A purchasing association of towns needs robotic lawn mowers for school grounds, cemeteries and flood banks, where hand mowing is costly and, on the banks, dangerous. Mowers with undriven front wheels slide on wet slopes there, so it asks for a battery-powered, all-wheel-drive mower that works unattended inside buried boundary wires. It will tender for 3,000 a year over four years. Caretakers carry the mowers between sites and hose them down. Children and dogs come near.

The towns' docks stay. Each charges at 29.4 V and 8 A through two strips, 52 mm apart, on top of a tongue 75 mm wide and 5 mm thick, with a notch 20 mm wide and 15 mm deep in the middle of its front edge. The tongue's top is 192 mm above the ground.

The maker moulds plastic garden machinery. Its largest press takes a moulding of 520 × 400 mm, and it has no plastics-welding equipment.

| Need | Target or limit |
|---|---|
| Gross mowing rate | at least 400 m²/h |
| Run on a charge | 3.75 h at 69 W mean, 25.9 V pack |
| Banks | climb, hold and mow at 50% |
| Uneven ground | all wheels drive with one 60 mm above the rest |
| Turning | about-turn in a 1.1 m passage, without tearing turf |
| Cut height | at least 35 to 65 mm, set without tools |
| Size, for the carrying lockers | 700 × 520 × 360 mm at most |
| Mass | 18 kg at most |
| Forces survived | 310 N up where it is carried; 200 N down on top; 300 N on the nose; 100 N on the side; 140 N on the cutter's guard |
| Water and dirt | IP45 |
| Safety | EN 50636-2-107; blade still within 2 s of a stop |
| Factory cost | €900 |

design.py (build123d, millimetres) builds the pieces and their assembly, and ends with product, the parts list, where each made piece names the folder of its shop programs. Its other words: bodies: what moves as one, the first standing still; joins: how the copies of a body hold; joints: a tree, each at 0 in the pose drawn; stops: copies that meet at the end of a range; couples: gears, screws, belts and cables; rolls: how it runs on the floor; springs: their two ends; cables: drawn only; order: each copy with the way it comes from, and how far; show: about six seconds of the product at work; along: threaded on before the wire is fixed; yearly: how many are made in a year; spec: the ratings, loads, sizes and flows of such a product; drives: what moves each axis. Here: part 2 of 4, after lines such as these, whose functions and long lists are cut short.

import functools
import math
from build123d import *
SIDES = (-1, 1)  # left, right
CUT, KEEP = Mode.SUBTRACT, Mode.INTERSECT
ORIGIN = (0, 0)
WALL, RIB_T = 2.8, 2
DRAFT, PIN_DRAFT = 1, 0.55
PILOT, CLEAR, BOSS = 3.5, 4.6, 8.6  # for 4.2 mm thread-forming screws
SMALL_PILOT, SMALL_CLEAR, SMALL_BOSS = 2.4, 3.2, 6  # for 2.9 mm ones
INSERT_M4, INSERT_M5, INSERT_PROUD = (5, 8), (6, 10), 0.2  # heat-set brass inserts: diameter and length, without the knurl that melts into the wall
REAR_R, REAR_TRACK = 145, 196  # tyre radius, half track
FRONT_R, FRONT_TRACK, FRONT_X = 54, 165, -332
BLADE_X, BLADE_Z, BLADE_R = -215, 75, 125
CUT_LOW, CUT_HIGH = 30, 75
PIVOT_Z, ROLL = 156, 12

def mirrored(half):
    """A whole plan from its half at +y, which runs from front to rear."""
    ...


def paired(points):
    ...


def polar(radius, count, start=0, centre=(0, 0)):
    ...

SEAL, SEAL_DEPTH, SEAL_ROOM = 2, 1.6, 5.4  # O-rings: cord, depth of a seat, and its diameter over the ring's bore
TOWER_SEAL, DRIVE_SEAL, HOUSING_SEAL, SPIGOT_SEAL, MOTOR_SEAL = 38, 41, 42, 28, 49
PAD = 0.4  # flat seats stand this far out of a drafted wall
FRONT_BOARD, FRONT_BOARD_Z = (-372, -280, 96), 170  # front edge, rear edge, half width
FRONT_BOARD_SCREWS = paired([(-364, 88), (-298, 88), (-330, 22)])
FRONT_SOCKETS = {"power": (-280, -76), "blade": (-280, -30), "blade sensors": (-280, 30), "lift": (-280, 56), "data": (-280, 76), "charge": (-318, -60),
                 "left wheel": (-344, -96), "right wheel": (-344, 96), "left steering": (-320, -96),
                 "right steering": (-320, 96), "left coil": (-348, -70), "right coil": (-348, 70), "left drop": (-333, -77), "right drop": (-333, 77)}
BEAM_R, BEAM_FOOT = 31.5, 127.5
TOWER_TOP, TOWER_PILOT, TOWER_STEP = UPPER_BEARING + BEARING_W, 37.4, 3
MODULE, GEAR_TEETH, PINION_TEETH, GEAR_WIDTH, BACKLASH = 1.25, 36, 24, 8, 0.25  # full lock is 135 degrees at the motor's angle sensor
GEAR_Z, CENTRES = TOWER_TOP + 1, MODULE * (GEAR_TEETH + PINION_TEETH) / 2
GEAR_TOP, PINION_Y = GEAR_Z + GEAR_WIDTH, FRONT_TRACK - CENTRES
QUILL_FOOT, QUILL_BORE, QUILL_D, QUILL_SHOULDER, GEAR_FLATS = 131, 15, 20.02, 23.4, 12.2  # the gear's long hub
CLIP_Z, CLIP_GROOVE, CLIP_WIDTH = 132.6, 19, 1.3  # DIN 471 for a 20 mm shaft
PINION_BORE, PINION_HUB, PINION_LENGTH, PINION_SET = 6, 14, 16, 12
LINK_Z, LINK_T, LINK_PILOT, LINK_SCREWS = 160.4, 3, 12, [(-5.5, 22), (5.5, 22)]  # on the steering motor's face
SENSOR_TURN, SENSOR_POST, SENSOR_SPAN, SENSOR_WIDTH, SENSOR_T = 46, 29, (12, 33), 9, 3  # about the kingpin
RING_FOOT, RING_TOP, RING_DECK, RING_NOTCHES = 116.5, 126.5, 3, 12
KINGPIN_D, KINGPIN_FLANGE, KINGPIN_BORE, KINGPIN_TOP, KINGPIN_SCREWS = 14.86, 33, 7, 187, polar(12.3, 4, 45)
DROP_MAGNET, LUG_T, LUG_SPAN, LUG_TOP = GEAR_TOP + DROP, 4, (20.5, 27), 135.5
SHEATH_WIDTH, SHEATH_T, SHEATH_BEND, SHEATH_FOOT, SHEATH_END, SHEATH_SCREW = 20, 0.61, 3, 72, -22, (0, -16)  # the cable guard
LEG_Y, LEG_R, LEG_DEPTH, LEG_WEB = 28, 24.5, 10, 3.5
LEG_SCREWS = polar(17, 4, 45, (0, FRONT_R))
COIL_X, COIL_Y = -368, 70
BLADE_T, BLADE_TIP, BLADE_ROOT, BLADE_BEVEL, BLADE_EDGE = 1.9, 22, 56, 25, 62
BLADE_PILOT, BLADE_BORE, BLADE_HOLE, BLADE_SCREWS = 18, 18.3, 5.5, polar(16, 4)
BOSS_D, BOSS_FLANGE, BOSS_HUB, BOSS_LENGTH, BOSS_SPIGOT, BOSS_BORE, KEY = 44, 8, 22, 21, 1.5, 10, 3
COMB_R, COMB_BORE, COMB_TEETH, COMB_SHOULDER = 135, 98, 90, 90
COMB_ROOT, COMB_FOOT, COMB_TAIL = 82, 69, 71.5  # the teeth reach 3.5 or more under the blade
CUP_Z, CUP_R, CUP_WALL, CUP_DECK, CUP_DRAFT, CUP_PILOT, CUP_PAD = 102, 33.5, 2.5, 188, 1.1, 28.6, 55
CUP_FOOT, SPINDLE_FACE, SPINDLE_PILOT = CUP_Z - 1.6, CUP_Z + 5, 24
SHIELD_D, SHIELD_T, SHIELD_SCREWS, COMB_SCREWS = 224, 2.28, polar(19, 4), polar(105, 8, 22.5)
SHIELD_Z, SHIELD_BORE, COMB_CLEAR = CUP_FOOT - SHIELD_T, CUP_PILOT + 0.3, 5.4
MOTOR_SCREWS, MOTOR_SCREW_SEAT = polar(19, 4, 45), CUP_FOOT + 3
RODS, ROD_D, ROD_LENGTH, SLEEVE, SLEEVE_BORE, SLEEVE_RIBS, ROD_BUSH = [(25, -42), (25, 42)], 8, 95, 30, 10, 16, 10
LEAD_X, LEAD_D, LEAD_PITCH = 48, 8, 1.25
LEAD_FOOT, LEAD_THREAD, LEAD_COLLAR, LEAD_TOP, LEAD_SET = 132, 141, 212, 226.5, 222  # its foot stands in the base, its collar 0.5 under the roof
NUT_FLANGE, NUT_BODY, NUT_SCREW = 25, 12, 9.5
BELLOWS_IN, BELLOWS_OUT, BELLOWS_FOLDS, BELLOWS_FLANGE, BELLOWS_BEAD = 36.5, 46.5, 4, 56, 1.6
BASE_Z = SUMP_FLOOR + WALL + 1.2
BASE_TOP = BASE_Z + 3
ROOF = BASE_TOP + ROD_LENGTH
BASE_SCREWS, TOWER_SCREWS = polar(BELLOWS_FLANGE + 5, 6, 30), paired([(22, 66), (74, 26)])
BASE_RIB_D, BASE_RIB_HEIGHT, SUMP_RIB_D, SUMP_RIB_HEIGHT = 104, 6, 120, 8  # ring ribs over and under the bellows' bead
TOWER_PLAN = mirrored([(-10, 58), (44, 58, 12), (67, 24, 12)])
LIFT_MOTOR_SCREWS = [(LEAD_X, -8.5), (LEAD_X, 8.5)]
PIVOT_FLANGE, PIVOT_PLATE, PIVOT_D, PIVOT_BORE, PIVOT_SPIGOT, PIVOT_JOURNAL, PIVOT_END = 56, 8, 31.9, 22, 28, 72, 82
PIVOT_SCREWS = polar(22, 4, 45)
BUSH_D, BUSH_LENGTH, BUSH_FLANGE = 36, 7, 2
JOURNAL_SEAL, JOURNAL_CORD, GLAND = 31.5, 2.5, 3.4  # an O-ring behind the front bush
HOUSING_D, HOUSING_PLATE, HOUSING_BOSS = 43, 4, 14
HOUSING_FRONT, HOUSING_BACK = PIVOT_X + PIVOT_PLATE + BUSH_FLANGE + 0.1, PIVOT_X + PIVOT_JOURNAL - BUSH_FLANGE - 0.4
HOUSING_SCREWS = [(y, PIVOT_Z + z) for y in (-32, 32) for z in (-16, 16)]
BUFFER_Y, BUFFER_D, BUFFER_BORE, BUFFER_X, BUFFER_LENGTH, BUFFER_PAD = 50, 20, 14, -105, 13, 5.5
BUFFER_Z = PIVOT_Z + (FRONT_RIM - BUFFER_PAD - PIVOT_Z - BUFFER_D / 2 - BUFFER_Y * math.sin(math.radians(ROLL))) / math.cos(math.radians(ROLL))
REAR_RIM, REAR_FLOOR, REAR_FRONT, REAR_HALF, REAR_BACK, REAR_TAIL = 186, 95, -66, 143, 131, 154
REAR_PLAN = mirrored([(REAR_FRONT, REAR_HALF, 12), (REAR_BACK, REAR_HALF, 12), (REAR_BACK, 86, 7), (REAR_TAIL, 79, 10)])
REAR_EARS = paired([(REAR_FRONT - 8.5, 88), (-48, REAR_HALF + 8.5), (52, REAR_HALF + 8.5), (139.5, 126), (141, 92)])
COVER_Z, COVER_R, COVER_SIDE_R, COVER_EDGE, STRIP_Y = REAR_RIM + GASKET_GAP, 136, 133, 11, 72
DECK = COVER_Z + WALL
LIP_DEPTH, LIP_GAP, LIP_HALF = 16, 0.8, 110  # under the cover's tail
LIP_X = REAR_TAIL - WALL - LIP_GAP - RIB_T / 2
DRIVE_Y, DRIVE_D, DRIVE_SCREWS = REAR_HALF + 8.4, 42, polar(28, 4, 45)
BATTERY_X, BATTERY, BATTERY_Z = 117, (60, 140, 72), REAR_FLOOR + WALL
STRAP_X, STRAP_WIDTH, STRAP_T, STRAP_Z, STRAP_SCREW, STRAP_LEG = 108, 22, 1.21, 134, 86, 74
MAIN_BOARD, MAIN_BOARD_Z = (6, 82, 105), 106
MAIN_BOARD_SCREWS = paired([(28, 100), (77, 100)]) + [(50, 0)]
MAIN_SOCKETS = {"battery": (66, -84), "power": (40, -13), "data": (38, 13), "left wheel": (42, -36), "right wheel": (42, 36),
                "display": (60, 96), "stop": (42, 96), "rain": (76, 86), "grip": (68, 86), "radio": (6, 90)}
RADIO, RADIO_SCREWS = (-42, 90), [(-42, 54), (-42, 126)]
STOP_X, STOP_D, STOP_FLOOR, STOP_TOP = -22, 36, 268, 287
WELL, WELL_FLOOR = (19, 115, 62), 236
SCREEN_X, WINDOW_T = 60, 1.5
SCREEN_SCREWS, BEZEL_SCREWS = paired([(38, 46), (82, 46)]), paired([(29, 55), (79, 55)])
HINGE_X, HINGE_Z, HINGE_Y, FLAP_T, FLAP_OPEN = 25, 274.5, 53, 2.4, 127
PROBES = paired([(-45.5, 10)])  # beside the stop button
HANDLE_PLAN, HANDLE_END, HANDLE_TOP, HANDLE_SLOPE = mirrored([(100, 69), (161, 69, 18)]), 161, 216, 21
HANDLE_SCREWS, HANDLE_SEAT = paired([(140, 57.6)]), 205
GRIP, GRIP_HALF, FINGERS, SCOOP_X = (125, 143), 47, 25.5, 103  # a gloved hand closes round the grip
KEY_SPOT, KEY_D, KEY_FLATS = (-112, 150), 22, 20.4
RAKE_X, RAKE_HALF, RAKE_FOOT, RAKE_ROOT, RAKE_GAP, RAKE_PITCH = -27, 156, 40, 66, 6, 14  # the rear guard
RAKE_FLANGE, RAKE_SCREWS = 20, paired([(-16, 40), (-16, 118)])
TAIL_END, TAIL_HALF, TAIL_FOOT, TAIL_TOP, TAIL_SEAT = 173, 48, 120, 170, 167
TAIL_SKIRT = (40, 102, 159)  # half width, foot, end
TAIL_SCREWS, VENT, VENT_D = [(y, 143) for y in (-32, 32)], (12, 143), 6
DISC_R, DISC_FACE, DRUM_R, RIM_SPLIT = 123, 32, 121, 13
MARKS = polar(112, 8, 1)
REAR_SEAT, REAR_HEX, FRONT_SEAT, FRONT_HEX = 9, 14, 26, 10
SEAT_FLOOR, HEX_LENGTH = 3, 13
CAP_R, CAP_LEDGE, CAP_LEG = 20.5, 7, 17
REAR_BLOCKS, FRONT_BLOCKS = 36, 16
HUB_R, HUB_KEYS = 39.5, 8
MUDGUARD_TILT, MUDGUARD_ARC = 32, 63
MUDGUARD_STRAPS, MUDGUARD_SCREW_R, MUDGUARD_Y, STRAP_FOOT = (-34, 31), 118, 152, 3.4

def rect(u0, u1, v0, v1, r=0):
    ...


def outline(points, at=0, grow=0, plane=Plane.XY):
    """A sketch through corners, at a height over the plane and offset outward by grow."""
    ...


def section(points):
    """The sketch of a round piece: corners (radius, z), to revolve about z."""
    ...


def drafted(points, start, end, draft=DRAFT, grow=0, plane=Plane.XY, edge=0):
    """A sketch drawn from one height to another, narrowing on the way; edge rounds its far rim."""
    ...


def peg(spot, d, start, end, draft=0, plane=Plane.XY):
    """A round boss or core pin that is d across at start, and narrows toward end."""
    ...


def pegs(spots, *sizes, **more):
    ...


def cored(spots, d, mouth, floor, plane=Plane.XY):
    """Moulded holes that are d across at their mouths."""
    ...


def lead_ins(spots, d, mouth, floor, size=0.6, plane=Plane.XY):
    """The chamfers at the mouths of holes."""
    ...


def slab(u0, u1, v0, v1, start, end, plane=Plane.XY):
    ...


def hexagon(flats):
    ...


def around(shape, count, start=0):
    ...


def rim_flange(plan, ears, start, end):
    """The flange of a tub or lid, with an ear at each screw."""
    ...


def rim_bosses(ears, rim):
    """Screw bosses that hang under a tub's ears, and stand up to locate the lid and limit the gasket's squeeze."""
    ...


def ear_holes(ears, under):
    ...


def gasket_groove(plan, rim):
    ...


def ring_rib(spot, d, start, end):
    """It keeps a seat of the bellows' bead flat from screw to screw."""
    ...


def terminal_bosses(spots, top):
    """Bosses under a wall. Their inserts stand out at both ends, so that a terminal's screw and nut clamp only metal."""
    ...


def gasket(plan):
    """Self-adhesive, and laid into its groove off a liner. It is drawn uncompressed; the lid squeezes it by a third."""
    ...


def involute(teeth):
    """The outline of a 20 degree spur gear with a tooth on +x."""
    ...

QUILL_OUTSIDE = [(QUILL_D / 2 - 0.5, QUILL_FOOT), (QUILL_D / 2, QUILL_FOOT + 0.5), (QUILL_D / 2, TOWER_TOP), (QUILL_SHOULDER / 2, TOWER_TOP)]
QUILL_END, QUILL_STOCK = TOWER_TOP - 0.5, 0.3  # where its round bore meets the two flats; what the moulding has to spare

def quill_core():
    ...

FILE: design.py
def make_steering_gear(machined=True):
    """Its long hub, the quill, turns in both bearings and guides the kingpin."""
    half, hub = GEAR_FLATS / 2 + 0.06, QUILL_SHOULDER - 2.4
    with BuildPart() as gear:
        extrude(involute(GEAR_TEETH).moved(Pos(0, 0, GEAR_Z)), GEAR_WIDTH, dir=(0, 0, 1))
        add(peg(ORIGIN, MODULE * GEAR_TEETH - 8, GEAR_TOP, GEAR_Z + 3, 2).cut(peg(ORIGIN, hub, GEAR_Z, GEAR_TOP, 1)), mode=CUT)
        add(peg(ORIGIN, QUILL_SHOULDER, GEAR_Z, TOWER_TOP))
        if machined:
            bore = QUILL_BORE / 2
            revolve(section(QUILL_OUTSIDE[:-1] + [(0, TOWER_TOP), (0, QUILL_END), (bore, QUILL_END), (bore, QUILL_FOOT + 0.5), (bore + 0.5, QUILL_FOOT)]), Axis.Z)
            revolve(section(rect(CLIP_GROOVE / 2, QUILL_D, CLIP_Z, CLIP_Z + CLIP_WIDTH)), Axis.Z, mode=CUT)
        else:
            add(peg(ORIGIN, QUILL_D + 2 * QUILL_STOCK, QUILL_FOOT, TOWER_TOP, -PIN_DRAFT))
            add(quill_core(), mode=CUT)
        add(peg(ORIGIN, QUILL_BORE, QUILL_END, GEAR_TOP, -PIN_DRAFT) & drafted(rect(-half, half, -9, 9), QUILL_END, GEAR_TOP, -PIN_DRAFT), mode=CUT)
    return gear.part


def make_steering_link():
    """About the kingpin's axis. Its eyes, on the tower and on the motor's pilot, hold the gears' centres; its post carries the lift sensor."""
    top, post, fork = LINK_Z + LINK_T, (SENSOR_POST, 0), SENSOR_WIDTH / 2 + 0.1
    eyes = ((ORIGIN, TOWER_PILOT + 0.1), ((0, CENTRES), LINK_PILOT + 0.1))
    with BuildPart(mode=Mode.PRIVATE) as stand:
        add([drafted(rect(15, SENSOR_POST + 4.5, -7, 7, 4), LINK_Z, top, 2), peg(post, SMALL_BOSS + 0.8, top, DROP_MAGNET, 1)])
        add(drafted(rect(SENSOR_POST - 1.1, SENSOR_POST + 1.1, -fork - 2, fork + 2), top, DROP_MAGNET + 2.5, PIN_DRAFT))
        add([drafted(rect(20, 40, -fork, fork), DROP_MAGNET, DROP_MAGNET + 3, -2), *cored([post], SMALL_PILOT, DROP_MAGNET, top + 1)], mode=CUT)
    with BuildPart() as link:
        add([peg(ORIGIN, TOWER_PILOT + 6.5, LINK_Z, top, 2), drafted(rect(-9.5, 9.5, 15, CENTRES + 27, 4), LINK_Z, top, 2)])
        add(stand.part.rotate(Axis.Z, SENSOR_TURN))
        add([hole for spot, d in eyes for hole in (peg(spot, d, LINK_Z, top), *lead_ins([spot], d, LINK_Z, top))], mode=CUT)
        add(pegs([(x, CENTRES + y) for x, y in LINK_SCREWS], 3.4, LINK_Z, top), mode=CUT)
    return link.part


def make_steering_pinion():
    """A set screw bears on the flat of the motor's 6 mm D shaft."""
    with BuildPart() as pinion:
        extrude(involute(PINION_TEETH), GEAR_WIDTH, dir=(0, 0, 1))
        add(peg(ORIGIN, PINION_HUB, GEAR_WIDTH, PINION_LENGTH))
        chamfer(pinion.faces().sort_by(Axis.Z)[-1].edges(), 0.5)
        Hole(PINION_BORE / 2)
        add(peg((0, PINION_SET), 4, 0, PINION_HUB, plane=Plane.YZ), mode=CUT)
    return pinion.part


def guard_seat():
    return slab(-SHEATH_WIDTH / 2 - 0.2, SHEATH_WIDTH / 2 + 0.2, LEG_Y, LEG_Y + SHEATH_T + 0.1, SHEATH_FOOT - 1, RING_FOOT - 1)


def make_wheel_carrier():
    """About the kingpin's axis, with the wheel toward -y."""
    leg = [(-LEG_R, FRONT_R - LEG_R, LEG_R - 0.2), (LEG_R, FRONT_R - LEG_R, LEG_R - 0.2), (LEG_R, RING_TOP, 4), (-LEG_R, RING_TOP, 4)]
    under, web, back = RING_TOP - RING_DECK, LEG_Y + LEG_WEB, LEG_Y + LEG_DEPTH
    with BuildPart() as carrier:
        add([peg(ORIGIN, 2 * BEAM_R, RING_TOP, RING_FOOT, 1), drafted(rect(-20.5, 20.5, 10, LEG_Y + 2), RING_TOP, RING_FOOT)])
        add(slab(-30, 30, LEG_Y, 40, RING_FOOT, RING_TOP), mode=CUT)
        add([notch for notch in around(drafted(rect(-4.5, 4.5, -36, 1.2 - BEAM_R), RING_FOOT, RING_TOP - 1.2, 3),
                                       RING_NOTCHES, 15) if notch.center().Y < 15], mode=CUT)
        add([peg(ORIGIN, 2 * BEAM_R - 7, RING_FOOT, under, 1), drafted(rect(-17.5, 17.5, 10, LEG_Y - 0.3), RING_FOOT, under)], mode=CUT)
        add(drafted(leg, -LEG_Y, -back, plane=Plane.XZ))
        for side in SIDES:
            pocket = [(side * 6.5, FRONT_R - 21, 1), (side * 21.7, FRONT_R - 21, 13.5), (side * 21.7, RING_TOP - 3, 2), (side * 6.5, RING_TOP - 3, 2)]
            add(drafted(pocket, -back, -web, plane=Plane.XZ) & drafted(leg, -back, -web, 1, -WALL, Plane.XZ), mode=CUT)
        # the cable's way: a groove under the guard, and a window into the ring
        add(drafted(rect(-3.5, 3.5, FRONT_R - 21, RING_FOOT - 0.5, 1), -LEG_Y, -back + 3.5, plane=Plane.XZ), mode=CUT)
        add(drafted(rect(-4.2, 4.2, RING_FOOT - 1.5, under + 0.2, 1), -back, 1 - LEG_Y, plane=Plane.XZ), mode=CUT)
        add([guard_seat(), *pegs(LEG_SCREWS, 4.4, -LEG_Y, -back, plane=Plane.XZ)], mode=CUT)
        add(drafted(rect(-LUG_T / 2, LUG_T / 2, -LUG_SPAN[1], -LUG_SPAN[0]), RING_TOP, LUG_TOP, PIN_DRAFT))  # meets a rib past full lock
        add(peg(SHEATH_SCREW, SMALL_BOSS + 0.3, under, RING_FOOT, 1))
        add([peg(ORIGIN, KINGPIN_D + 0.14, under, RING_TOP), *pegs(KINGPIN_SCREWS, 4.4, under, RING_TOP), *cored([SHEATH_SCREW], SMALL_PILOT, RING_FOOT, RING_TOP)], mode=CUT)
    return carrier.part


def make_cable_guard():
    """It shuts the carrier's cable way off from the wheel; the motor's face keeps its lower end in."""
    under, back = RING_FOOT - SHEATH_T, LEG_Y + SHEATH_T
    side = [(LEG_Y, SHEATH_FOOT), (back, SHEATH_FOOT), (back, RING_FOOT, SHEATH_BEND + SHEATH_T), (SHEATH_END, RING_FOOT), (SHEATH_END, under), (LEG_Y, under, SHEATH_BEND)]
    with BuildPart() as guard:
        extrude(outline(side, plane=Plane.YZ), SHEATH_WIDTH / 2, both=True)
        add(peg(SHEATH_SCREW, SMALL_CLEAR, under, RING_FOOT), mode=CUT)
    return guard.part


def cap_seat(seat, face):
    """The recess of a wheel's centre cap, as corners (radius, z) from the axis out to the wheel's face."""
    return [(0, seat), (CAP_R - 2, seat), (CAP_R - 1.8, seat + CAP_LEDGE), (CAP_R + 0.3, seat + CAP_LEDGE), (CAP_R + 0.4, face)]


def wheel_centre(seat, flats, screw):
    """What is cut from a wheel's middle: the hexagon of the drive, the screw's hole and two slots for the cap's legs."""
    under = seat - SEAT_FLOOR
    slots = [slab(side * (CAP_LEG - 3), side * (CAP_LEG + 0.2), -4.4, 4.4, under, seat) for side in SIDES]
    return [drafted(hexagon(flats + 0.04), under, under - HEX_LENGTH, -PIN_DRAFT), peg(ORIGIN, screw + 0.5, under, seat), *slots]


def make_front_hub():
    under, hub = FRONT_SEAT - SEAT_FLOOR, FRONT_HEX / 2 + 3.6
    outside = [(HUB_R - 2.7, 29.8), (HUB_R - 2.4, 28.2), (HUB_R - 0.5, 28.2, 1), (HUB_R, -24.5), (HUB_R + 3.5, -24.5), (HUB_R + 3.6, -27)]
    inside = [(HUB_R - 2.7, -27), (HUB_R - 3.4, 26.2, 1.5), (29, 29.6, 30), (CAP_R + 1.3, 31), (CAP_R + 1, under, 1.5),
              (hub, under), (hub - 0.25, under - HEX_LENGTH), (0, under - HEX_LENGTH)]
    with BuildPart() as front_hub:
        revolve(section(cap_seat(FRONT_SEAT, 34.2) + [(29.5, 32.6, 40)] + outside + inside), Axis.Z)
        add(around(drafted(rect(HUB_R - 1.5, HUB_R + 1.6, -1.7, 1.7), -24.5, 18, 0.6), HUB_KEYS))
        add(wheel_centre(FRONT_SEAT, FRONT_HEX, 5), mode=CUT)
    return front_hub.part


def make_centre_cap():
    """z = 0 on the floor of its recess."""
    dome = [(0, CAP_LEDGE), (CAP_R, CAP_LEDGE), (CAP_R - 0.1, CAP_LEDGE + 1.9, 0.9), (10, CAP_LEDGE + 2.8, 100), (0, CAP_LEDGE + 2.8)]
    barb = -SEAT_FLOOR  # a 45 degree ramp lets the cap be prised off
    leg = [(CAP_LEG - 1.8, CAP_LEDGE), (CAP_LEG - 1.4, barb - 3.6), (CAP_LEG - 0.4, barb - 3.6), (CAP_LEG + 0.8, barb - 1.2),
           (CAP_LEG + 0.8, barb - 0.8), (CAP_LEG, barb), (CAP_LEG, CAP_LEDGE)]
    with BuildPart() as cap:
        revolve(section(dome), Axis.Z)
        for side in SIDES:
            add(drafted([(side * x, z) for x, z in leg], -4, 4, 0, plane=Plane.XZ) & drafted(rect(-20, 20, -4, 4), CAP_LEDGE, barb - 3.6))
    return cap.part


def tread(rows, count, taper=0):
    """Staggered blocks. Each row is its side view (radius, z), its length and its phase in pitches."""
    blocks = []
    for profile, length, phase in rows:
        block, crest = drafted(profile, -length / 2, length / 2, 0, plane=Plane.XZ), max(r for r, _ in profile)
        if taper:
            slope = math.tan(math.radians(taper))
            block &= drafted(mirrored([(crest - 15, length / 2 + 11 * slope), (crest + 1, length / 2 - 5 * slope)]), -40, 40, 0)
        blocks += around(block, count, phase * 360 / count)
    return blocks


def make_front_tyre():
    r = FRONT_R - 0.2
    bore = HUB_R - 1  # stretched over the hub
    casing = [(bore, -24.5), (r - 5.5, -24.5, 5), (r - 2.4, 1, 120), (r - 5.2, 27, 6), (bore - 0.4, 27.4)]
    rows = [([(r - 6, -3.5), (r, -3), (r, 5), (r - 6, 5.5)], 11.5, 0)]
    for side in SIDES:
        rows.append(([(r - 7, 1 + side * 6), (r - 0.2, 1 + side * 6.5), (r - 0.9, 1 + side * 14), (r - 7, 1 + side * 14.5)], 11.5, 0.5))
        rows.append(([(r - 8, 1 + side * 16), (r - 1.3, 1 + side * 16.5), (r - 2.8, 1 + side * 23.5),
                      (r - 9.5, 1 + side * 26.6), (r - 10.5, 1 + side * 24)], 10, 0))
    with BuildPart() as tyre:
        revolve(section(casing), Axis.Z)
        add(tread(rows, FRONT_BLOCKS, 25))  # the blocks have sloping flanks
        add(around(drafted(rect(HUB_R - 3, HUB_R + 1.7, -1.8, 1.8), -24.5, 18.3, 0.6), HUB_KEYS), mode=CUT)
    return tyre.part


# Cutting unit, about the blade's axis

def blade_edges():
    """The two cutting edges of the arm on +x, each from its root to the tip."""
    tip = math.sqrt(BLADE_R ** 2 - (BLADE_TIP / 2) ** 2)
    return [((BLADE_ROOT / 2, side * BLADE_ROOT / 2), (tip, side * BLADE_TIP / 2)) for side in SIDES]


def blade_outline():
    (root, tip), _ = blade_edges()
    arm = [(Vector(root), 22), (Vector(tip), 0), (Vector(tip[0], -tip[1]), 0)]
    return [(*tuple(p.rotate(Axis.Z, 90 * k))[:2], r) for k in range(4) for p, r in arm]


def make_blade():
    run = BLADE_T / math.tan(math.radians(BLADE_BEVEL))
    with BuildPart() as blade:
        extrude(outline(blade_outline()), BLADE_T, dir=(0, 0, 1))
        for side, (root, tip) in zip(SIDES, blade_edges()):
            way = (Vector(tip) - Vector(root)).normalized()
            across = Plane(Vector(tip) - way * BLADE_EDGE, x_dir=Vector(-way.Y, way.X), z_dir=way)
            wedge = drafted([(side * run, -BLADE_T), (side * run, 2 * BLADE_T), (-2 * side * run, 2 * BLADE_T)], 0, BLADE_EDGE + 5, 0, plane=across)
            add(around(wedge, 4), mode=CUT)
        Hole(BLADE_BORE / 2)
        with Locations(*BLADE_SCREWS):
            Hole(BLADE_HOLE / 2)
    return blade.part


BOSS_TOP = [(BOSS_HUB / 2 - 0.5, BOSS_LENGTH), (BOSS_HUB / 2, BOSS_LENGTH - 0.5), (BOSS_HUB / 2, BOSS_FLANGE),
            (BOSS_D / 2 - 0.5, BOSS_FLANGE), (BOSS_D / 2, BOSS_FLANGE - 0.5)]
BOSS_UNDERSIDE = [(BLADE_PILOT / 2 - 0.5, -BOSS_SPIGOT), (BLADE_PILOT / 2, 0.5 - BOSS_SPIGOT), (BLADE_PILOT / 2, 0), (BOSS_D / 2 - 0.5, 0), (BOSS_D / 2, 0.5)]
KEYWAY = BOSS_BORE / 2 + 1.4  # DIN 6885 for a 10 mm shaft


def make_blade_boss():
    """z = 0 on the blade's upper face."""
    bore = BOSS_BORE / 2
    with BuildPart() as boss:
        revolve(section(BOSS_TOP + BOSS_UNDERSIDE[::-1] + [(bore, -BOSS_SPIGOT), (bore, BOSS_LENGTH - 0.5), (bore + 0.5, BOSS_LENGTH)]), Axis.Z)
        add(slab(0, KEYWAY, -KEY / 2, KEY / 2, -BOSS_SPIGOT, BOSS_LENGTH), mode=CUT)
        with Locations(*BLADE_SCREWS):
            Hole(5 / 2)
    return boss.part


def comb_gaps():
    return around(drafted(rect(COMB_R - 7, COMB_R + 4, -2.3, 2.3), COMB_FOOT - 1, COMB_ROOT, 2), COMB_TEETH)


def comb_trim():
    """The teeth are shorter toward the tail."""
    return drafted([(5, COMB_FOOT - 1), (5, COMB_FOOT), (70, COMB_TAIL), (150, COMB_TAIL), (150, COMB_FOOT - 1)], -150, 150, 0, plane=Plane.XZ)


COMB_BOSS = SHIELD_Z - 12.5


def make_blade_comb():
    """A lip places it on the shield, with room for the moulding's scatter."""
    r, lip, top, under = COMB_R, SHIELD_D / 2 + 0.8, SHIELD_Z, SHIELD_Z - WALL
    outside = [(COMB_BORE, top), (lip, top), (lip + 0.1, top + 2), (lip + 1.8, top + 2), (lip + 2, top), (r - 0.5, COMB_SHOULDER, 5), (r, COMB_FOOT)]
    inside = [(r - 3, COMB_FOOT), (r - 4.1, COMB_SHOULDER - 1.8, 2), (lip + 0.8, under), (COMB_BORE + 0.1, under)]
    with BuildPart() as comb:
        revolve(section(outside + inside), Axis.Z)
        add(comb_gaps(), mode=CUT)
        add(comb_trim(), mode=CUT)
        add(pegs(COMB_SCREWS, BOSS, under, COMB_BOSS, 1))
        add(cored(COMB_SCREWS, PILOT, top, COMB_BOSS), mode=CUT)
    return comb.part


def make_blade_shield():
    """It carries the comb, and gives the motor's heat to the air that the blade stirs."""
    with BuildPart() as shield:
        Cylinder(SHIELD_D / 2, SHIELD_T, align=(Align.CENTER, Align.CENTER, Align.MIN))
        Hole(SHIELD_BORE / 2)
        with Locations(*SHIELD_SCREWS):
            Hole(CLEAR / 2)
        with Locations(*COMB_SCREWS):
            Hole(COMB_CLEAR / 2)
    return shield.part


NUT_SCREWS = [(LEAD_X, side * NUT_SCREW) for side in SIDES]


def inside_corner(solid, edge):
    """Whether a wall rises from this edge of a floor."""
    return any(solid.solid().is_inside(edge.position_at(0.5) + Vector(u, v, 0.1)) for u, v in polar(0.1, 4))


def nut_pilot():
    return peg((LEAD_X, 0), NUT_BODY + 0.8, CUP_DECK + 3, CUP_DECK, 5.5)


def make_motor_cup(machined=True):
    """The motor's face bears on its floor, and its floor on the shield. A collar and ribs tie the guide sleeves to its wall."""
    deck, top = CUP_DECK + 3, CUP_DECK + SLEEVE
    wing = mirrored([(8, 33), (20, 53, 8), (37, 50, 8), (LEAD_X + 13, 18, 8)])
    with BuildPart() as cup:
        add([peg(ORIGIN, 2 * CUP_R, deck, CUP_Z, CUP_DRAFT), peg(ORIGIN, CUP_PAD, CUP_Z, CUP_FOOT, 5), peg(ORIGIN, CUP_PILOT, CUP_FOOT, CUP_FOOT - 2, 4)])
        add(drafted(wing, deck, CUP_DECK, 1.5))
        add(peg(ORIGIN, 2 * CUP_R + 0.6, deck, deck + SLEEVE_RIBS, 1.5) & drafted(rect(10, 60, -60, 60), deck, deck + SLEEVE_RIBS, 2.5))
        for x, y in RODS:
            rib = drafted(rect(CUP_R - 5, math.hypot(x, y), -1.7, 1.7), deck, deck + SLEEVE_RIBS, 2.5)
            add([rib.rotate(Axis.Z, math.degrees(math.atan2(y, x))), peg((x, y), SLEEVE_BORE + 6.4, deck, top, 1.5)])
        add(pegs(NUT_SCREWS, 7.6, CUP_DECK, CUP_DECK - 4, 3))
        add(peg(ORIGIN, 2 * (CUP_R - CUP_WALL), deck, SPINDLE_FACE, CUP_DRAFT).fuse(peg(ORIGIN, 2 * (CUP_R - CUP_WALL), deck, top, -CUP_DRAFT)), mode=CUT)
        for z in (SPINDLE_FACE, deck):
            fillet([edge for face in cup.faces().filter_by(Plane.XY).filter_by_position(Axis.Z, z - 0.01, z + 0.01) for edge in face.edges() if inside_corner(cup.part, edge)], 0.8)
        groove = [(MOTOR_SEAL / 2 - 0.3, SPINDLE_FACE), (MOTOR_SEAL / 2 - 0.05, SPINDLE_FACE - SEAL_DEPTH),
                  (MOTOR_SEAL / 2 + SEAL + 0.4, SPINDLE_FACE - SEAL_DEPTH), (MOTOR_SEAL / 2 + SEAL + 0.65, SPINDLE_FACE)]
        revolve(section(groove), Axis.Z, mode=CUT)
        add([peg(ORIGIN, SPINDLE_PILOT + 1.2, SPINDLE_FACE, CUP_FOOT - 2, 3.5), nut_pilot()], mode=CUT)
        add(pegs(MOTOR_SCREWS, 9, CUP_FOOT, MOTOR_SCREW_SEAT, 6), mode=CUT)
        if machined:
            add(pegs(RODS, SLEEVE_BORE, CUP_DECK, top) + lead_ins(RODS, SLEEVE_BORE, top, CUP_DECK, 0.4), mode=CUT)
            add(pegs(MOTOR_SCREWS, 4.4, CUP_FOOT, SPINDLE_FACE) + pegs(SHIELD_SCREWS, 4, CUP_FOOT, SPINDLE_FACE) + pegs(NUT_SCREWS, 3, CUP_DECK - 4, deck), mode=CUT)
        else:
            add(pegs(RODS, SLEEVE_BORE - 0.7, top, CUP_DECK, 1.8), mode=CUT)
    return cup.part


def bellows_line():
    """The middle of the bellows' wall, from the cup's foot up to the tub's floor."""
    foot, head = CUP_Z - 0.8, BASE_Z - 0.6
    step = (head - foot) / (2 * BELLOWS_FOLDS)
    return [((BELLOWS_IN, BELLOWS_OUT)[k % 2], foot + k * step) for k in range(2 * BELLOWS_FOLDS + 1)]


def make_bellows():
    """Its upper flange seals on the tub's floor with a bead at the rim."""
    line = bellows_line()
    foot, head, bore = line[0][1], line[-1][1], CUP_PAD / 2 + 0.2
    outside = [(r + 1.2, z) for r, z in line[1:-1]]
    inside = [(r - 1.2, z) for r, z in line[1:-1]]
    root = BELLOWS_FLANGE - BELLOWS_BEAD
    bead = [(root, head), (root, head - 0.8, 0.7), (BELLOWS_FLANGE, head - 0.8, 0.7)]
    profile = [(bore, foot - 1), (BELLOWS_IN - 1, foot - 1), *outside, (BELLOWS_IN + 3, head - 0.8), (BELLOWS_OUT, head), *bead, (BELLOWS_FLANGE, head + 0.8),
               (BELLOWS_IN - 1.2, head + 0.8), (BELLOWS_IN - 1.2, head), *inside[::-1], (BELLOWS_IN + 1.2, foot + 1), (bore, foot + 1)]
    with BuildPart() as bellows:
        revolve(section(profile), Axis.Z)
    return bellows.part


def make_lift_base():
    plan = mirrored([(-60, 30, 14), (-52, 54, 8), (24, 75, 10), (82, 30, 9)])
    with BuildPart() as base:
        add([drafted(plan, BASE_Z, BASE_TOP, 2), ring_rib(ORIGIN, BASE_RIB_D, BASE_TOP, BASE_TOP + BASE_RIB_HEIGHT)])
        add(pegs(RODS, ROD_D + 5.5, BASE_TOP, CUP_DECK + CUT_LOW - BLADE_Z, 1) + [peg((LEAD_X, 0), 10, BASE_TOP, LEAD_THREAD - 1.5, 1)])
        add(peg(ORIGIN, 2 * BELLOWS_IN - 1, BASE_Z, BASE_TOP), mode=CUT)
        add(pegs(RODS, ROD_D + 0.1, BASE_TOP, CUP_DECK, -PIN_DRAFT) + pegs([(LEAD_X, 0)], 5.2, BASE_TOP, LEAD_THREAD, -PIN_DRAFT), mode=CUT)
        add(lead_ins([(LEAD_X, 0)], 5.3, LEAD_THREAD - 1.5, BASE_TOP) + pegs(BASE_SCREWS + TOWER_SCREWS, CLEAR, BASE_Z, BASE_TOP), mode=CUT)
    return base.part


def make_lift_tower():
    foot, stop = mirrored([(-10, 66), (24, 75, 10), (82, 30, 9)]), CUP_DECK + SLEEVE + CUT_HIGH - BLADE_Z
    with BuildPart() as tower:
        add([drafted(TOWER_PLAN, BASE_TOP, ROOF + 3, 0.8, edge=4), drafted(foot, BASE_TOP, BASE_TOP + 3, 2)])
        add(drafted(TOWER_PLAN, BASE_TOP, ROOF, 0.8, -WALL, edge=1.5), mode=CUT)
        add(tower_trim(), mode=CUT)
        add(pegs(RODS, ROD_D + 5.5, ROOF, stop, 1))
        add(pegs(RODS, ROD_D + 0.1, ROOF + 0.5, CUP_DECK, -PIN_DRAFT) + lead_ins(RODS, ROD_D + 0.3, stop, ROOF, 1), mode=CUT)
        add([peg((LEAD_X, 0), 7.2, ROOF, ROOF + 3), *pegs(LIFT_MOTOR_SCREWS, 3.4, ROOF, ROOF + 3),
             *pegs(TOWER_SCREWS, CLEAR, BASE_TOP, BASE_TOP + 3)], mode=CUT)
    return tower.part


def tower_trim():
    """The tower is open toward the front."""
    return drafted([(-20, BASE_Z), (16, BASE_Z), (14, ROOF + 9), (-20, ROOF + 9)], -90, 90, 0, plane=Plane.XZ)


LEAD_OUTSIDE = [(2, LEAD_FOOT), (2.5, LEAD_FOOT + 0.5), (2.5, LEAD_THREAD - 1.5), (LEAD_D / 2, LEAD_THREAD),
                (LEAD_D / 2, LEAD_COLLAR), (5, LEAD_COLLAR + 1), (5, LEAD_TOP - 0.5), (4.5, LEAD_TOP)]
LEAD_BORE, LEAD_SOCKET, LEAD_MOUTH = 4, 9, 5


def make_lead_screw():
    floor = LEAD_TOP - LEAD_SOCKET
    with BuildPart() as screw:
        revolve(section([(0, LEAD_FOOT), *LEAD_OUTSIDE, (LEAD_BORE / 2, LEAD_TOP), (LEAD_BORE / 2, floor), (0, floor - 0.3 * LEAD_BORE)]), Axis.Z)
        add([peg(ORIGIN, LEAD_MOUTH, LEAD_TOP, LEAD_TOP - 1, 30), peg((0, LEAD_SET), 3, -6, 0, plane=Plane.YZ)], mode=CUT)
    return screw.part


NUT_TOP = [(NUT_BODY / 2 - 0.4, 10), (NUT_BODY / 2, 9.6), (NUT_BODY / 2, 3), (NUT_FLANGE / 2, 3)]
NUT_UNDERSIDE = [(NUT_BODY / 2 - 0.4, -2.5), (NUT_BODY / 2, -2.1), (NUT_BODY / 2, 0), (NUT_FLANGE / 2, 0)]


def make_lift_nut():
    """z = 0 under its flange."""
    with BuildPart() as nut:
        revolve(section(NUT_TOP + NUT_UNDERSIDE[::-1] + [(LEAD_D / 2, NUT_UNDERSIDE[0][1]), (LEAD_D / 2, NUT_TOP[0][1])]), Axis.Z)
        with Locations((0, -NUT_SCREW), (0, NUT_SCREW)):
            Hole(SMALL_CLEAR / 2)
    return nut.part


# Body joint

PIVOT_THREAD, PIVOT_RELIEF, PIVOT_RELIEF_D, PIVOT_LIP = 30, 2.5, 27.6, 3  # M30x1.5 for a KMK 6 locknut
PIVOT_SHANK = [(PIVOT_THREAD / 2 - 1, PIVOT_END), (PIVOT_THREAD / 2, PIVOT_END - 1), (PIVOT_THREAD / 2, PIVOT_JOURNAL),
               (PIVOT_D / 2 - 0.5, PIVOT_JOURNAL), (PIVOT_D / 2, PIVOT_JOURNAL - 0.5),
               (PIVOT_D / 2, PIVOT_PLATE), (PIVOT_FLANGE / 2 - 0.5, PIVOT_PLATE), (PIVOT_FLANGE / 2, PIVOT_PLATE - 0.5)]
PIVOT_FACE = [(PIVOT_SPIGOT / 2 - 0.5, -PIVOT_LIP), (PIVOT_SPIGOT / 2, 0.5 - PIVOT_LIP),
              (PIVOT_SPIGOT / 2, 0), (PIVOT_FLANGE / 2 - 0.5, 0), (PIVOT_FLANGE / 2, 0.5)]


def make_pivot():
    """z = 0 on the face that is screwed to the front tub."""
    bore = PIVOT_BORE / 2
    inside = [(bore + 1, -PIVOT_LIP), (bore, 1 - PIVOT_LIP), (bore, PIVOT_END - 1), (bore + 1, PIVOT_END)]
    with BuildPart() as pivot:
        revolve(section(PIVOT_SHANK + PIVOT_FACE[::-1] + inside), Axis.Z)
        revolve(section(rect(PIVOT_RELIEF_D / 2, PIVOT_THREAD / 2, PIVOT_JOURNAL, PIVOT_JOURNAL + PIVOT_RELIEF)), Axis.Z, mode=CUT)
        with Locations(*PIVOT_SCREWS):
            Hole(5 / 2)
    return pivot.part


def make_pivot_bush():
    """z = 0 under its flange, which the pivot or its nut keeps against the housing."""
    bore, r = PIVOT_D / 2 + 0.12, BUSH_D / 2 - 0.06
    profile = [(bore + 0.5, BUSH_FLANGE), (r + 3, BUSH_FLANGE), (r + 3.1, 0), (r, 0), (r - 0.06, 1 - BUSH_LENGTH),
               (r - 0.5, -BUSH_LENGTH), (bore, -BUSH_LENGTH), (bore, BUSH_FLANGE - 0.5)]
    with BuildPart() as bush:
        revolve(section(profile), Axis.Z)
    return bush.part

def make_pivot_housing():
    back, axis = REAR_FRONT - PAD, (0, PIVOT_Z)
    face = back - HOUSING_PLATE
    plate = [(-42, PIVOT_Z - 25, 8), (42, PIVOT_Z - 25, 8), (62, BUFFER_Z - 10, 8), (62, PIVOT_Z + 25, 8), (-62, PIVOT_Z + 25, 8), (-62, BUFFER_Z - 10, 8)]
    pins = [(side * BUFFER_Y, BUFFER_Z) for side in SIDES]
    with BuildPart() as housing:
        add(drafted(plate, back, face, 2, plane=Plane.YZ))
        add([peg(axis, HOUSING_D, back, end, 0.8, Plane.YZ) for end in (HOUSING_FRONT, HOUSING_BACK)])
        add(pegs(pins, BUFFER_BORE + 2.5, face, BUFFER_X + BUFFER_LENGTH, 1, Plane.YZ) + pegs(pins, BUFFER_BORE + 0.3, BUFFER_X + BUFFER_LENGTH, BUFFER_X, 0.6, Plane.YZ))
        add(pegs(pins, 9.5, back, BUFFER_X + 3, 1, Plane.YZ), mode=CUT)
        lip = HOUSING_FRONT + BUSH_LENGTH + GLAND
        add([peg(axis, BUSH_D - 0.6, HOUSING_BACK, lip + 2, 0.6, Plane.YZ), peg(axis, PIVOT_D + 0.9, lip, lip + 2, plane=Plane.YZ)], mode=CUT)
        for mouth, floor in ((HOUSING_FRONT, lip), (HOUSING_BACK, HOUSING_BACK - BUSH_LENGTH - 0.5)):
            add(cored([axis], BUSH_D + 0.08, mouth, floor, Plane.YZ), mode=CUT)
        add(pegs(HOUSING_SCREWS, 2 * INSERT_M5[0], face, back - HOUSING_BOSS, 1, Plane.YZ))
        add(cored(HOUSING_SCREWS, INSERT_M5[0] + 0.1, back, back - INSERT_M5[1] - 2, Plane.YZ), mode=CUT)
    return housing.part


def make_roll_buffer():
    with BuildPart() as buffer:
        Cylinder(BUFFER_D / 2, BUFFER_LENGTH, align=(Align.CENTER, Align.CENTER, Align.MIN))
        Hole(BUFFER_BORE / 2)
    return buffer.part


# Rear unit

def rear_flange(start, end):
    """The flange of the rear tub or cover; it is wide along the front, where it carries the moment of the body joint."""
    return rim_flange(REAR_PLAN, REAR_EARS, start, end).fuse(drafted(rect(REAR_FRONT - 16, REAR_FRONT + 2, -134, 134, 8), start, end, 2))


def key_hole(end):
    """The key switch's hole, whose flats keep it from turning."""
    (y, _), half = KEY_SPOT, KEY_FLATS / 2 + 0.15
    return peg(KEY_SPOT, KEY_D + 0.3, REAR_BACK - 6, end, plane=Plane.YZ) & slab(REAR_BACK - 6, end, y - half, y + half, REAR_FLOOR, REAR_RIM)


def make_rear_tub():
    floor = REAR_FLOOR + WALL
    strap, drive = paired([(STRAP_X, STRAP_SCREW)]), [(x, REAR_R + z) for x, z in DRIVE_SCREWS]
    with BuildPart() as tub:
        add(drafted(REAR_PLAN, REAR_RIM, REAR_FLOOR, edge=4.5))
        add(rear_flange(REAR_RIM, REAR_RIM - WALL))
        add(rim_bosses(REAR_EARS, REAR_RIM))
        # collars for the gearmotors, a flat seat for the pivot housing, and bosses for the tail cover
        for side in SIDES:
            start, end = side * (REAR_HALF - 3), side * DRIVE_Y
            add([peg((0, REAR_R), DRIVE_D + 9.4, start, end, 1, Plane.XZ), *pegs(drive, 2 * INSERT_M4[0] + 0.4, start, end, 1, Plane.XZ)])
        add(drafted([(-44, PIVOT_Z - 28, 8), (44, PIVOT_Z - 28, 8), (44, REAR_RIM - 1), (-44, REAR_RIM - 1)],
                    REAR_FRONT + 2, REAR_FRONT - PAD, 0, plane=Plane.YZ))
        add(pegs(TAIL_SCREWS, BOSS, REAR_TAIL - 2, TAIL_SEAT - WALL, 1, Plane.YZ))
        add(drafted(REAR_PLAN, REAR_RIM, floor, grow=-WALL, edge=2), mode=CUT)
        add(cored(TAIL_SCREWS, PILOT, TAIL_SEAT - WALL, REAR_TAIL - 1, Plane.YZ), mode=CUT)
        add([peg(VENT, VENT_D, REAR_TAIL - 5, REAR_TAIL, plane=Plane.YZ), key_hole(REAR_BACK)], mode=CUT)
        for side in SIDES:
            start, end, seal = side * (REAR_HALF - 8), side * DRIVE_Y, side * (DRIVE_Y - SEAL_DEPTH)
            add(cored([(0, REAR_R)], DRIVE_D + 0.6, end, start, Plane.XZ) + lead_ins([(0, REAR_R)], DRIVE_D + 0.6, seal, start, 0.4, Plane.XZ), mode=CUT)
            add(peg((0, REAR_R), DRIVE_D + SEAL_ROOM, seal, end, plane=Plane.XZ), mode=CUT)
            add(pegs(drive, INSERT_M4[0], end, end - side * (INSERT_M4[1] + 1), plane=Plane.XZ), mode=CUT)
        start, end = REAR_FRONT + 8, REAR_FRONT - PAD
        add(peg((0, PIVOT_Z), HOUSING_D + SEAL_ROOM, end + SEAL_DEPTH, end, plane=Plane.YZ), mode=CUT)
        add([peg((0, PIVOT_Z), HOUSING_D + 0.4, start, end, plane=Plane.YZ), *pegs(HOUSING_SCREWS, 5.5, start, end, plane=Plane.YZ)], mode=CUT)
        # battery bay, stiffening ribs and bosses
        half_x, half_y = BATTERY[0] / 2 + 0.1, BATTERY[1] / 2 + 0.1
        add(drafted(rect(BATTERY_X - half_x - 2, BATTERY_X - half_x, -60, 60), floor, floor + 7.5, 0.6))
        add([drafted(rect(BATTERY_X + half_x, REAR_TAIL - 2.4, y - 1, y + 1), floor, floor + 16, 0.6) for y in (-52, 0, 52)])
        add([drafted(rect(BATTERY_X - 24, BATTERY_X + 22, *sorted((side * half_y, side * (half_y + 2)))), floor, floor + 16, 0.6) for side in SIDES])
        add([drafted(rect(x - 1, x + 1, -134, 134), floor, floor + 5) for x in (-16, -4)])
        add([drafted(rect(x - 1.2, x + 1.2, *sorted((side * 131, side * 140.8))), floor, floor + 55, PIN_DRAFT) for x in (-46, 52, 104) for side in SIDES])
        add([drafted(rect(REAR_FRONT + 1.9, REAR_FRONT + depth, side * y - 1.5, side * y + 1.5), floor, REAR_RIM - 2, PIN_DRAFT) for y,
             depth in ((43, 19), (76, 6.5)) for side in SIDES])
        add(pegs(strap, BOSS + 0.8, floor, STRAP_Z, 0.7) + pegs(MAIN_BOARD_SCREWS + RADIO_SCREWS, SMALL_BOSS + 0.3, floor, MAIN_BOARD_Z, 1))
        add(cored(strap, PILOT, STRAP_Z, STRAP_Z - 13) + cored(strap, 5.5, REAR_FLOOR, STRAP_Z - 16), mode=CUT)
        add(cored(MAIN_BOARD_SCREWS + RADIO_SCREWS, SMALL_PILOT, MAIN_BOARD_Z, floor - 0.5), mode=CUT)
        add(pegs(RAKE_SCREWS, BOSS, floor, floor + 10.5, 1))
        add(cored(RAKE_SCREWS, PILOT, REAR_FLOOR, floor + 8.5), mode=CUT)
        add([gasket_groove(REAR_PLAN, REAR_RIM), *cored(REAR_EARS, PILOT, REAR_RIM + 3, REAR_RIM - 13)], mode=CUT)
    return tub.part


def rake_gaps():
    count = (RAKE_HALF - RAKE_PITCH // 2) // RAKE_PITCH
    return [drafted(rect(RAKE_X - 3, RAKE_X + 6, k * RAKE_PITCH - RAKE_GAP / 2, k * RAKE_PITCH + RAKE_GAP / 2), RAKE_FOOT - 1, RAKE_ROOT, 1.5) for k in range(-count, count + 1)]


def make_rear_guard():
    """A rake between the rear wheels, which keeps hands and feet out and stones in."""
    under, back = REAR_FLOOR - WALL, RAKE_X + RAKE_FLANGE
    gusset = [(RAKE_X + 2, under), (back - 1, under), (RAKE_X + 2, RAKE_ROOT - 8)]
    with BuildPart() as guard:
        add(drafted(rect(RAKE_X, back, -RAKE_HALF, RAKE_HALF, 1.5), REAR_FLOOR, under, 2))
        add(drafted(rect(RAKE_X, RAKE_X + 3.6, -RAKE_HALF, RAKE_HALF, 1.5), REAR_FLOOR, RAKE_FOOT, 0.6))
        for y in (side * k * RAKE_PITCH for k in (0.5, 3.5, 7.5, 10.5) for side in SIDES):
            add(drafted(gusset, -y - 2, -y + 2, 0, plane=Plane.XZ) & drafted(rect(RAKE_X, back, y - 1.1, y + 1.1), under, RAKE_FOOT, PIN_DRAFT))
        add(rake_gaps() + pegs(RAKE_SCREWS, CLEAR, under, REAR_FLOOR), mode=CUT)
    return guard.part


def make_rear_gasket():
    return gasket(REAR_PLAN)


def on_rear_axle(solid):
    """From a wheel's own frame onto the rear axle."""
    return solid.moved(Location((0, 0, REAR_R), (90, 0, 0)))


def arch(inset, radius=COVER_SIDE_R):
    """The cover's arch round the rear axle, with its front face and rounded edges."""
    half = REAR_HALF + 2.2 - inset
    drum = on_rear_axle(Solid.revolve(section([(0, -half), (radius - inset, 6.8 - half), (radius - inset, half - 6.8), (0, half)]),
                                      360, Axis.Z).rotate(Axis.Z, -40))
    solid = (drum & drafted(rect(REAR_FRONT, 200, -200, 200), COVER_Z - 10, 300, 1.5, -inset)).solid()
    return solid.fillet(COVER_EDGE - inset, [e for e in solid.edges() if e.center().Z > COVER_Z]) & slab(-100, 200, -200, 200, COVER_Z, 300)


def crest(inset, start, end):
    """The higher middle of the arch, between two places across."""
    return arch(inset, COVER_R) & drafted(rect(-100, 200, start, end), COVER_Z, 300, 0.5)


def mudguard_screws():
    """(x, z) of the screws that hold a mudguard's straps."""
    turns = [math.radians(MUDGUARD_TILT + strap) for strap in MUDGUARD_STRAPS]
    return [(MUDGUARD_SCREW_R * math.sin(t), REAR_R + MUDGUARD_SCREW_R * math.cos(t)) for t in turns]


def tail_lip():
    """A lip inside the tub's rim keeps the flat deck down on the gasket, between the screws on each side of the tail."""
    foot, outside = COVER_Z - LIP_DEPTH, -WALL - LIP_GAP
    lip = drafted(REAR_PLAN, COVER_Z, foot, PIN_DRAFT, outside).cut(drafted(REAR_PLAN, COVER_Z, foot, -PIN_DRAFT, outside - RIB_T))
    return lip & drafted(rect(SCOOP_X, REAR_TAIL, -LIP_HALF, LIP_HALF), COVER_Z, foot)


def make_rear_cover():
    wells = [(rect(WELL[0], WELL[1], -WELL[2], WELL[2], 2), WELL_FLOOR),
             (rect(-90, STOP_X + STOP_D / 2 + 2, -STOP_D / 2 - 2, STOP_D / 2 + 2, STOP_D / 2), STOP_FLOOR),
             (rect(SCOOP_X, 200, -GRIP_HALF, GRIP_HALF, 6), DECK)]
    under = WELL_FLOOR - WALL
    with BuildPart() as cover:
        add([rear_flange(COVER_Z, DECK), arch(0), crest(0, -STRIP_Y, STRIP_Y)])
        for side in SIDES:
            add(crest(-1, side * STRIP_Y - 2.4, side * STRIP_Y + 2.4))  # a raised strip
            add(pegs(mudguard_screws(), BOSS + 0.4, side * (REAR_HALF - 5), side * MUDGUARD_Y, 1, Plane.XZ))
        add(arch(WALL).fuse(crest(WALL, 1 - STRIP_Y, STRIP_Y - 1)).cut(*[drafted(plan, z - WALL, 290, -1.5, WALL) for plan, z in wells]), mode=CUT)
        add([drafted(plan, z, 290, -1.5) for plan, z in wells], mode=CUT)
        add([hole for side in SIDES for hole in cored(mudguard_screws(), PILOT, side * MUDGUARD_Y, side * (REAR_HALF - 2.5), Plane.XZ)], mode=CUT)
        knee = [(116, COVER_Z - 11), (LIP_X, COVER_Z - 8), (LIP_X, DECK - 2), (127.5, DECK - 2),
                (123, 200), (116, 213)]  # a pair stiffens the deck under each of the handle's screws
        for y in (y + edge * 3.6 for _, y in HANDLE_SCREWS for edge in SIDES):
            add(drafted(knee, -y - 2, -y + 2, 0, plane=Plane.XZ) & drafted(rect(110, 150, y - 1.3, y + 1.3), 214, COVER_Z - 12, PIN_DRAFT))
        add([drafted(rect(SCOOP_X, LIP_X, y - 1, y + 1), COVER_Z, COVER_Z - 7) for y in (-26, 26)] + terminal_bosses(PROBES, STOP_FLOOR))
        add(tail_lip())
        add(pegs(SCREEN_SCREWS, SMALL_BOSS + 0.2, under, under - 7, 1))
        add(cored(SCREEN_SCREWS, SMALL_PILOT, under - 7, under + 0.8) + pegs(BEZEL_SCREWS, SMALL_CLEAR, under, WELL_FLOOR), mode=CUT)
        add(drafted(rect(SCREEN_X - 24, SCREEN_X + 24, -37, 37, 2), WELL_FLOOR, under, 2), mode=CUT)
        add(peg((STOP_X, 0), 16.2, STOP_FLOOR - WALL, STOP_FLOOR), mode=CUT)  # for a 16 mm panel switch
        add(pegs(HANDLE_SCREWS, BOSS + 0.4, DECK, HANDLE_SEAT - WALL, 1))
        add(cored(HANDLE_SCREWS, PILOT, HANDLE_SEAT - WALL, DECK - 0.5) + ear_holes(REAR_EARS, COVER_Z), mode=CUT)
        add(pegs(PROBES, INSERT_M4[0], STOP_FLOOR - INSERT_M4[1], STOP_FLOOR), mode=CUT)
    return cover.part


WINDOW_PLAN = rect(-29, 29, -42, 42, 3)


def make_display_window():
    with BuildPart() as window:
        extrude(outline(WINDOW_PLAN), WINDOW_T, dir=(0, 0, 1))
    return window.part


def make_display_bezel():
    top = WELL_FLOOR + 3.6
    lug = [(HINGE_X - 3, top), (HINGE_X + 60, top), (HINGE_X + 60, top + 3), (HINGE_X + 6.5, HINGE_Z - 4),
           (HINGE_X + 3.2, HINGE_Z + 3, 2.6), (HINGE_X - 2.6, HINGE_Z + 3, 2.6)]
    with BuildPart() as bezel:
        add(drafted(rect(HINGE_X - 4, SCREEN_X + 32, -60, 60, 3), WELL_FLOOR, top, 2))
        add(Pos(SCREEN_X, 0) * drafted(WINDOW_PLAN, WELL_FLOOR, WELL_FLOOR + WINDOW_T, 2, 0.3), mode=CUT)
        add(drafted(rect(SCREEN_X - 26, SCREEN_X + 26, -39, 39, 3), top, WELL_FLOOR + WINDOW_T, 30), mode=CUT)
        for side in SIDES:
            y = side * (HINGE_Y - 2.3)
            add(drafted(lug, -y - 3, -y + 3, 0, plane=Plane.XZ) & drafted(rect(0, 100, y - 2, y + 2), top, 290, 0.7))
        add(peg((HINGE_X, HINGE_Z), 3.2, -60, 60, plane=Plane.XZ), mode=CUT)
        add(pegs(BEZEL_SCREWS, SMALL_BOSS + 0.2, top, top + 8, 1))
        add(cored(BEZEL_SCREWS, SMALL_PILOT, WELL_FLOOR, top + 6), mode=CUT)
    return bezel.part


def make_display_flap():
    half = WELL[2] - 0.7
    ear = [(HINGE_X - 2.4, HINGE_Z + 4), (HINGE_X - 2.3, HINGE_Z - 4, 2), (HINGE_X + 7, HINGE_Z - 10, 6),
           (HINGE_X + 50, HINGE_Z - 18), (HINGE_X + 50, HINGE_Z + 4)]
    with BuildPart() as flap:
        add(drafted(rect(HINGE_X - 2.6, 120, -half, half, 1.5), WELL_FLOOR, 290, 0.6, 0.4))
        add(peg((0, REAR_R), 2 * (COVER_R - FLAP_T), -70, 70, plane=Plane.XZ), mode=CUT)
        for side in SIDES:
            y = side * (HINGE_Y + 2)
            add(drafted(rect(0, HINGE_X + 8, *sorted((side * (HINGE_Y - 4.5), side * HINGE_Y))), 270, 290, -1), mode=CUT)  # clears the bezel's lug
            add(drafted(ear, -y - 3, -y + 3, 0, plane=Plane.XZ) & drafted(rect(0, 100, y - 2, y + 2), HINGE_Z + 4, 250, 1))
        add(peg((0, REAR_R), 2 * COVER_R, -70, 70, plane=Plane.XZ), mode=KEEP)
        add(peg((HINGE_X, HINGE_Z), 2.92, -60, 60, plane=Plane.XZ), mode=CUT)
    return flap.part


def make_stop_button():
    r, top, foot = STOP_D / 2, STOP_TOP, STOP_FLOOR + 6
    profile = [(0, top - 0.7), (6, top - 0.7), (7, top), (9, top, 30), (r - 0.4, top - 1.6, 3), (r, foot), (r - 2, foot), (r - 2.4, top - 3.6, 1.2), (6.2, top - 2.2),
               (6, foot + 2), (4.4, foot + 2), (4.15, foot + 2.6), (4.07, top - 3), (0, top - 3)]
    with BuildPart() as button:
        revolve(section(profile), Axis.Z)
    return button.part


def under_slope(drop):
    """All that lies under the handle's sloping top, or under a face so far below it."""
    def top(x):
        return x, HANDLE_TOP - drop + (HANDLE_END - x) * math.tan(math.radians(HANDLE_SLOPE))

    return drafted([(90, DECK - 5), (170, DECK - 5), top(170), top(90)], -80, 80, 0, plane=Plane.XZ)


def handle_body(inset, edge):
    solid = (drafted(HANDLE_PLAN, DECK, 250, 1.5, -inset) & under_slope(inset)).solid()
    return solid.fillet(edge, solid.faces().sort_by(Axis.Z)[-1].edges())


def handle_trim():
    """The handle abuts the cover's arch, and is open between its cheeks."""
    return [peg((0, REAR_R), 2 * COVER_R + 1, -90, 90, plane=Plane.XZ), drafted(rect(90, 170, -GRIP_HALF, GRIP_HALF), DECK, 250, 0.6)]


def grip_hollow():
    """The grip is round and closed below, where the fingers bear. It is cored from above, and drains at its ends."""
    front, back = GRIP
    floor, half = DECK + FINGERS + 3, GRIP_HALF + 0.2
    return drafted(rect(front + 2.4, back - 2.4, -half, half, 2.6), 235, floor, 1.5, edge=2).fuse(*pegs(paired([((front + back) / 2, half - 6)]), 3, floor - 3, floor))


def handle_wells(grow):
    """The pockets of its screws, as wide as the room in a cheek."""
    return [drafted(rect(x - 5.5, x + 5.5, y - 7.6, y + 7.6, 2), HANDLE_SEAT - grow, 240, -1.5, grow) for x, y in HANDLE_SCREWS]


def make_handle():
    with BuildPart() as handle:
        add(handle_body(0, 3))
        add(handle_body(WALL, 1).cut(drafted(rect(90, 170, -GRIP_HALF - 2.2, GRIP_HALF + 2.2), DECK, 250, -0.6), *handle_wells(WALL)), mode=CUT)
        add(handle_trim(), mode=CUT)
        add(drafted(rect(*GRIP, -60, 60), 235, DECK + FINGERS, 1.5, edge=5) & under_slope(0) & slab(90, 170, -GRIP_HALF - 1, GRIP_HALF + 1, DECK, 250))
        add([grip_hollow(), *handle_wells(0), *pegs(HANDLE_SCREWS, CLEAR, DECK, HANDLE_SEAT)], mode=CUT)
    return handle.part


def make_tail_cover():
    """It shields the vent from spray and clippings."""
    half, foot, end = TAIL_SKIRT
    face, skirt, seat = rect(-TAIL_HALF, TAIL_HALF, TAIL_FOOT, TAIL_TOP, 9), rect(-half, half, foot, TAIL_FOOT + 14, 6), TAIL_SEAT
    with BuildPart() as cover:
        add([drafted(face, REAR_TAIL, TAIL_END, 3, plane=Plane.YZ, edge=4.5), drafted(skirt, REAR_TAIL, end, 3, plane=Plane.YZ, edge=2)])
        add(drafted(face, REAR_TAIL, TAIL_END - WALL, 3, -WALL, Plane.YZ, 1.7).cut(*pegs(TAIL_SCREWS, 13.5, seat - WALL, TAIL_END, -2, Plane.YZ)), mode=CUT)
        add(drafted(skirt, REAR_TAIL, end - WALL, 3, -WALL, Plane.YZ), mode=CUT)
        add(pegs(TAIL_SCREWS, 9, seat, TAIL_END, -2, Plane.YZ) + pegs(TAIL_SCREWS, CLEAR, REAR_TAIL, seat, plane=Plane.YZ), mode=CUT)
    return cover.part


STRAP_TOP, STRAP_BEND, STRAP_END = BATTERY_Z + BATTERY[2] + 2, 2, STRAP_SCREW + 8
PAD_PLAN, PAD_T = rect(-STRAP_WIDTH / 2, STRAP_WIDTH / 2, -60, 60, 3), 3


def make_battery_strap():
    t, end, outer = STRAP_T, STRAP_END, STRAP_BEND + STRAP_T
    over = [(end, STRAP_Z + t), (STRAP_LEG + t, STRAP_Z + t, STRAP_BEND), (STRAP_LEG + t, STRAP_TOP + t, outer)]
    under = [(STRAP_LEG, STRAP_TOP, STRAP_BEND), (STRAP_LEG, STRAP_Z, outer), (end, STRAP_Z)]
    half = under + over
    with BuildPart() as strap:
        extrude(outline(half + [(-p[0], *p[1:]) for p in half[::-1]], plane=Plane.YZ), STRAP_WIDTH / 2, both=True)
        add(pegs(paired([(0, STRAP_SCREW)]), CLEAR, STRAP_Z, STRAP_Z + t), mode=CUT)
    return strap.part


def make_battery_pad():
    with BuildPart() as pad:
        extrude(outline(PAD_PLAN), PAD_T, dir=(0, 0, 1))
    return pad.part


def board_plan(front, rear, half, notches=()):
    """A board's corners; notches in its front edge let cables up."""
    edge = [corner for y in notches for corner in ((front, y + 4, 1), (front + 8, y + 4, 2), (front + 8, y - 4, 2), (front, y - 4, 1))]
    return rect(front, rear, -half, half, 3) + edge


MAIN_PLAN, FRONT_BOARD_PLAN = board_plan(*MAIN_BOARD), board_plan(*FRONT_BOARD, (COIL_Y, -COIL_Y))


def bare_board(plan, screws, socket_pegs):
    with BuildPart() as board:
        extrude(outline(plan), 1.6, dir=(0, 0, 1))
        with Locations(*screws):
            Hole(SMALL_CLEAR / 2)
        add(pegs(socket_pegs, 3, 0, 1.6), mode=CUT)
    return board.part


def make_main_board():
    return bare_board(MAIN_PLAN, MAIN_BOARD_SCREWS, [(x + side * 8, y - 2.3) for x, y in (MAIN_SOCKETS["battery"], MAIN_SOCKETS["power"]) for side in SIDES])


def make_front_board():
    (power_x, power_y), (wheel_x, wheel_y) = FRONT_SOCKETS["power"], FRONT_SOCKETS["right wheel"]
    return bare_board(FRONT_BOARD_PLAN, FRONT_BOARD_SCREWS, [(power_x - 8.65, power_y), *paired([(wheel_x + side * 2.35, wheel_y - 4.65) for side in SIDES])])


# Rear wheels and mudguards

def make_rear_disc():
    under, hub, face = REAR_SEAT - SEAT_FLOOR, REAR_HEX / 2 + 3.8, DISC_FACE
    dish = [(81, 10, 90), (92.3, 10, 6), (95.5, face - 5), (101, face), (DISC_R, face, 1), (DISC_R + 0.1, face - 2.6)]
    drum = [(DRUM_R + 0.3, face - 2.6), (DRUM_R - 0.1, RIM_SPLIT + 3), (DRUM_R - 2.3, RIM_SPLIT + 3), (DRUM_R - 2.7, face - WALL)]
    back = [(102.2, face - WALL), (98.1, face - 6.5), (94.7, 7.2, 8), (80.8, 7.2, 90), (CAP_R + 1.3, 14.4),
            (CAP_R + 1, under, 1.5), (hub, under), (hub - 0.25, under - HEX_LENGTH), (0, under - HEX_LENGTH)]
    rib = [(hub - 1, under + 0.5), (CAP_R + 0.5, under + 0.5), (CAP_R + 0.5, 15.5), (83, 8.5), (83, 4), (hub - 1, under - HEX_LENGTH + 1)]
    with BuildPart() as disc:
        revolve(section(cap_seat(REAR_SEAT, 17.3) + dish + drum + back), Axis.Z)
        add(around(drafted(rib, -2, 2, 0, plane=Plane.XZ) & drafted(rect(0, 100, -1.1, 1.1), 16, -10, 0.7), 8, 22.5))
        add(pegs(MARKS, BOSS + 0.4, face - WALL, RIM_SPLIT, 0.6))
        add(cored(MARKS, PILOT, RIM_SPLIT, face - WALL), mode=CUT)
        add(pegs(MARKS, 9.6, face, face - 0.6, 35), mode=CUT)
        add(wheel_centre(REAR_SEAT, REAR_HEX, 6), mode=CUT)
    return disc.part
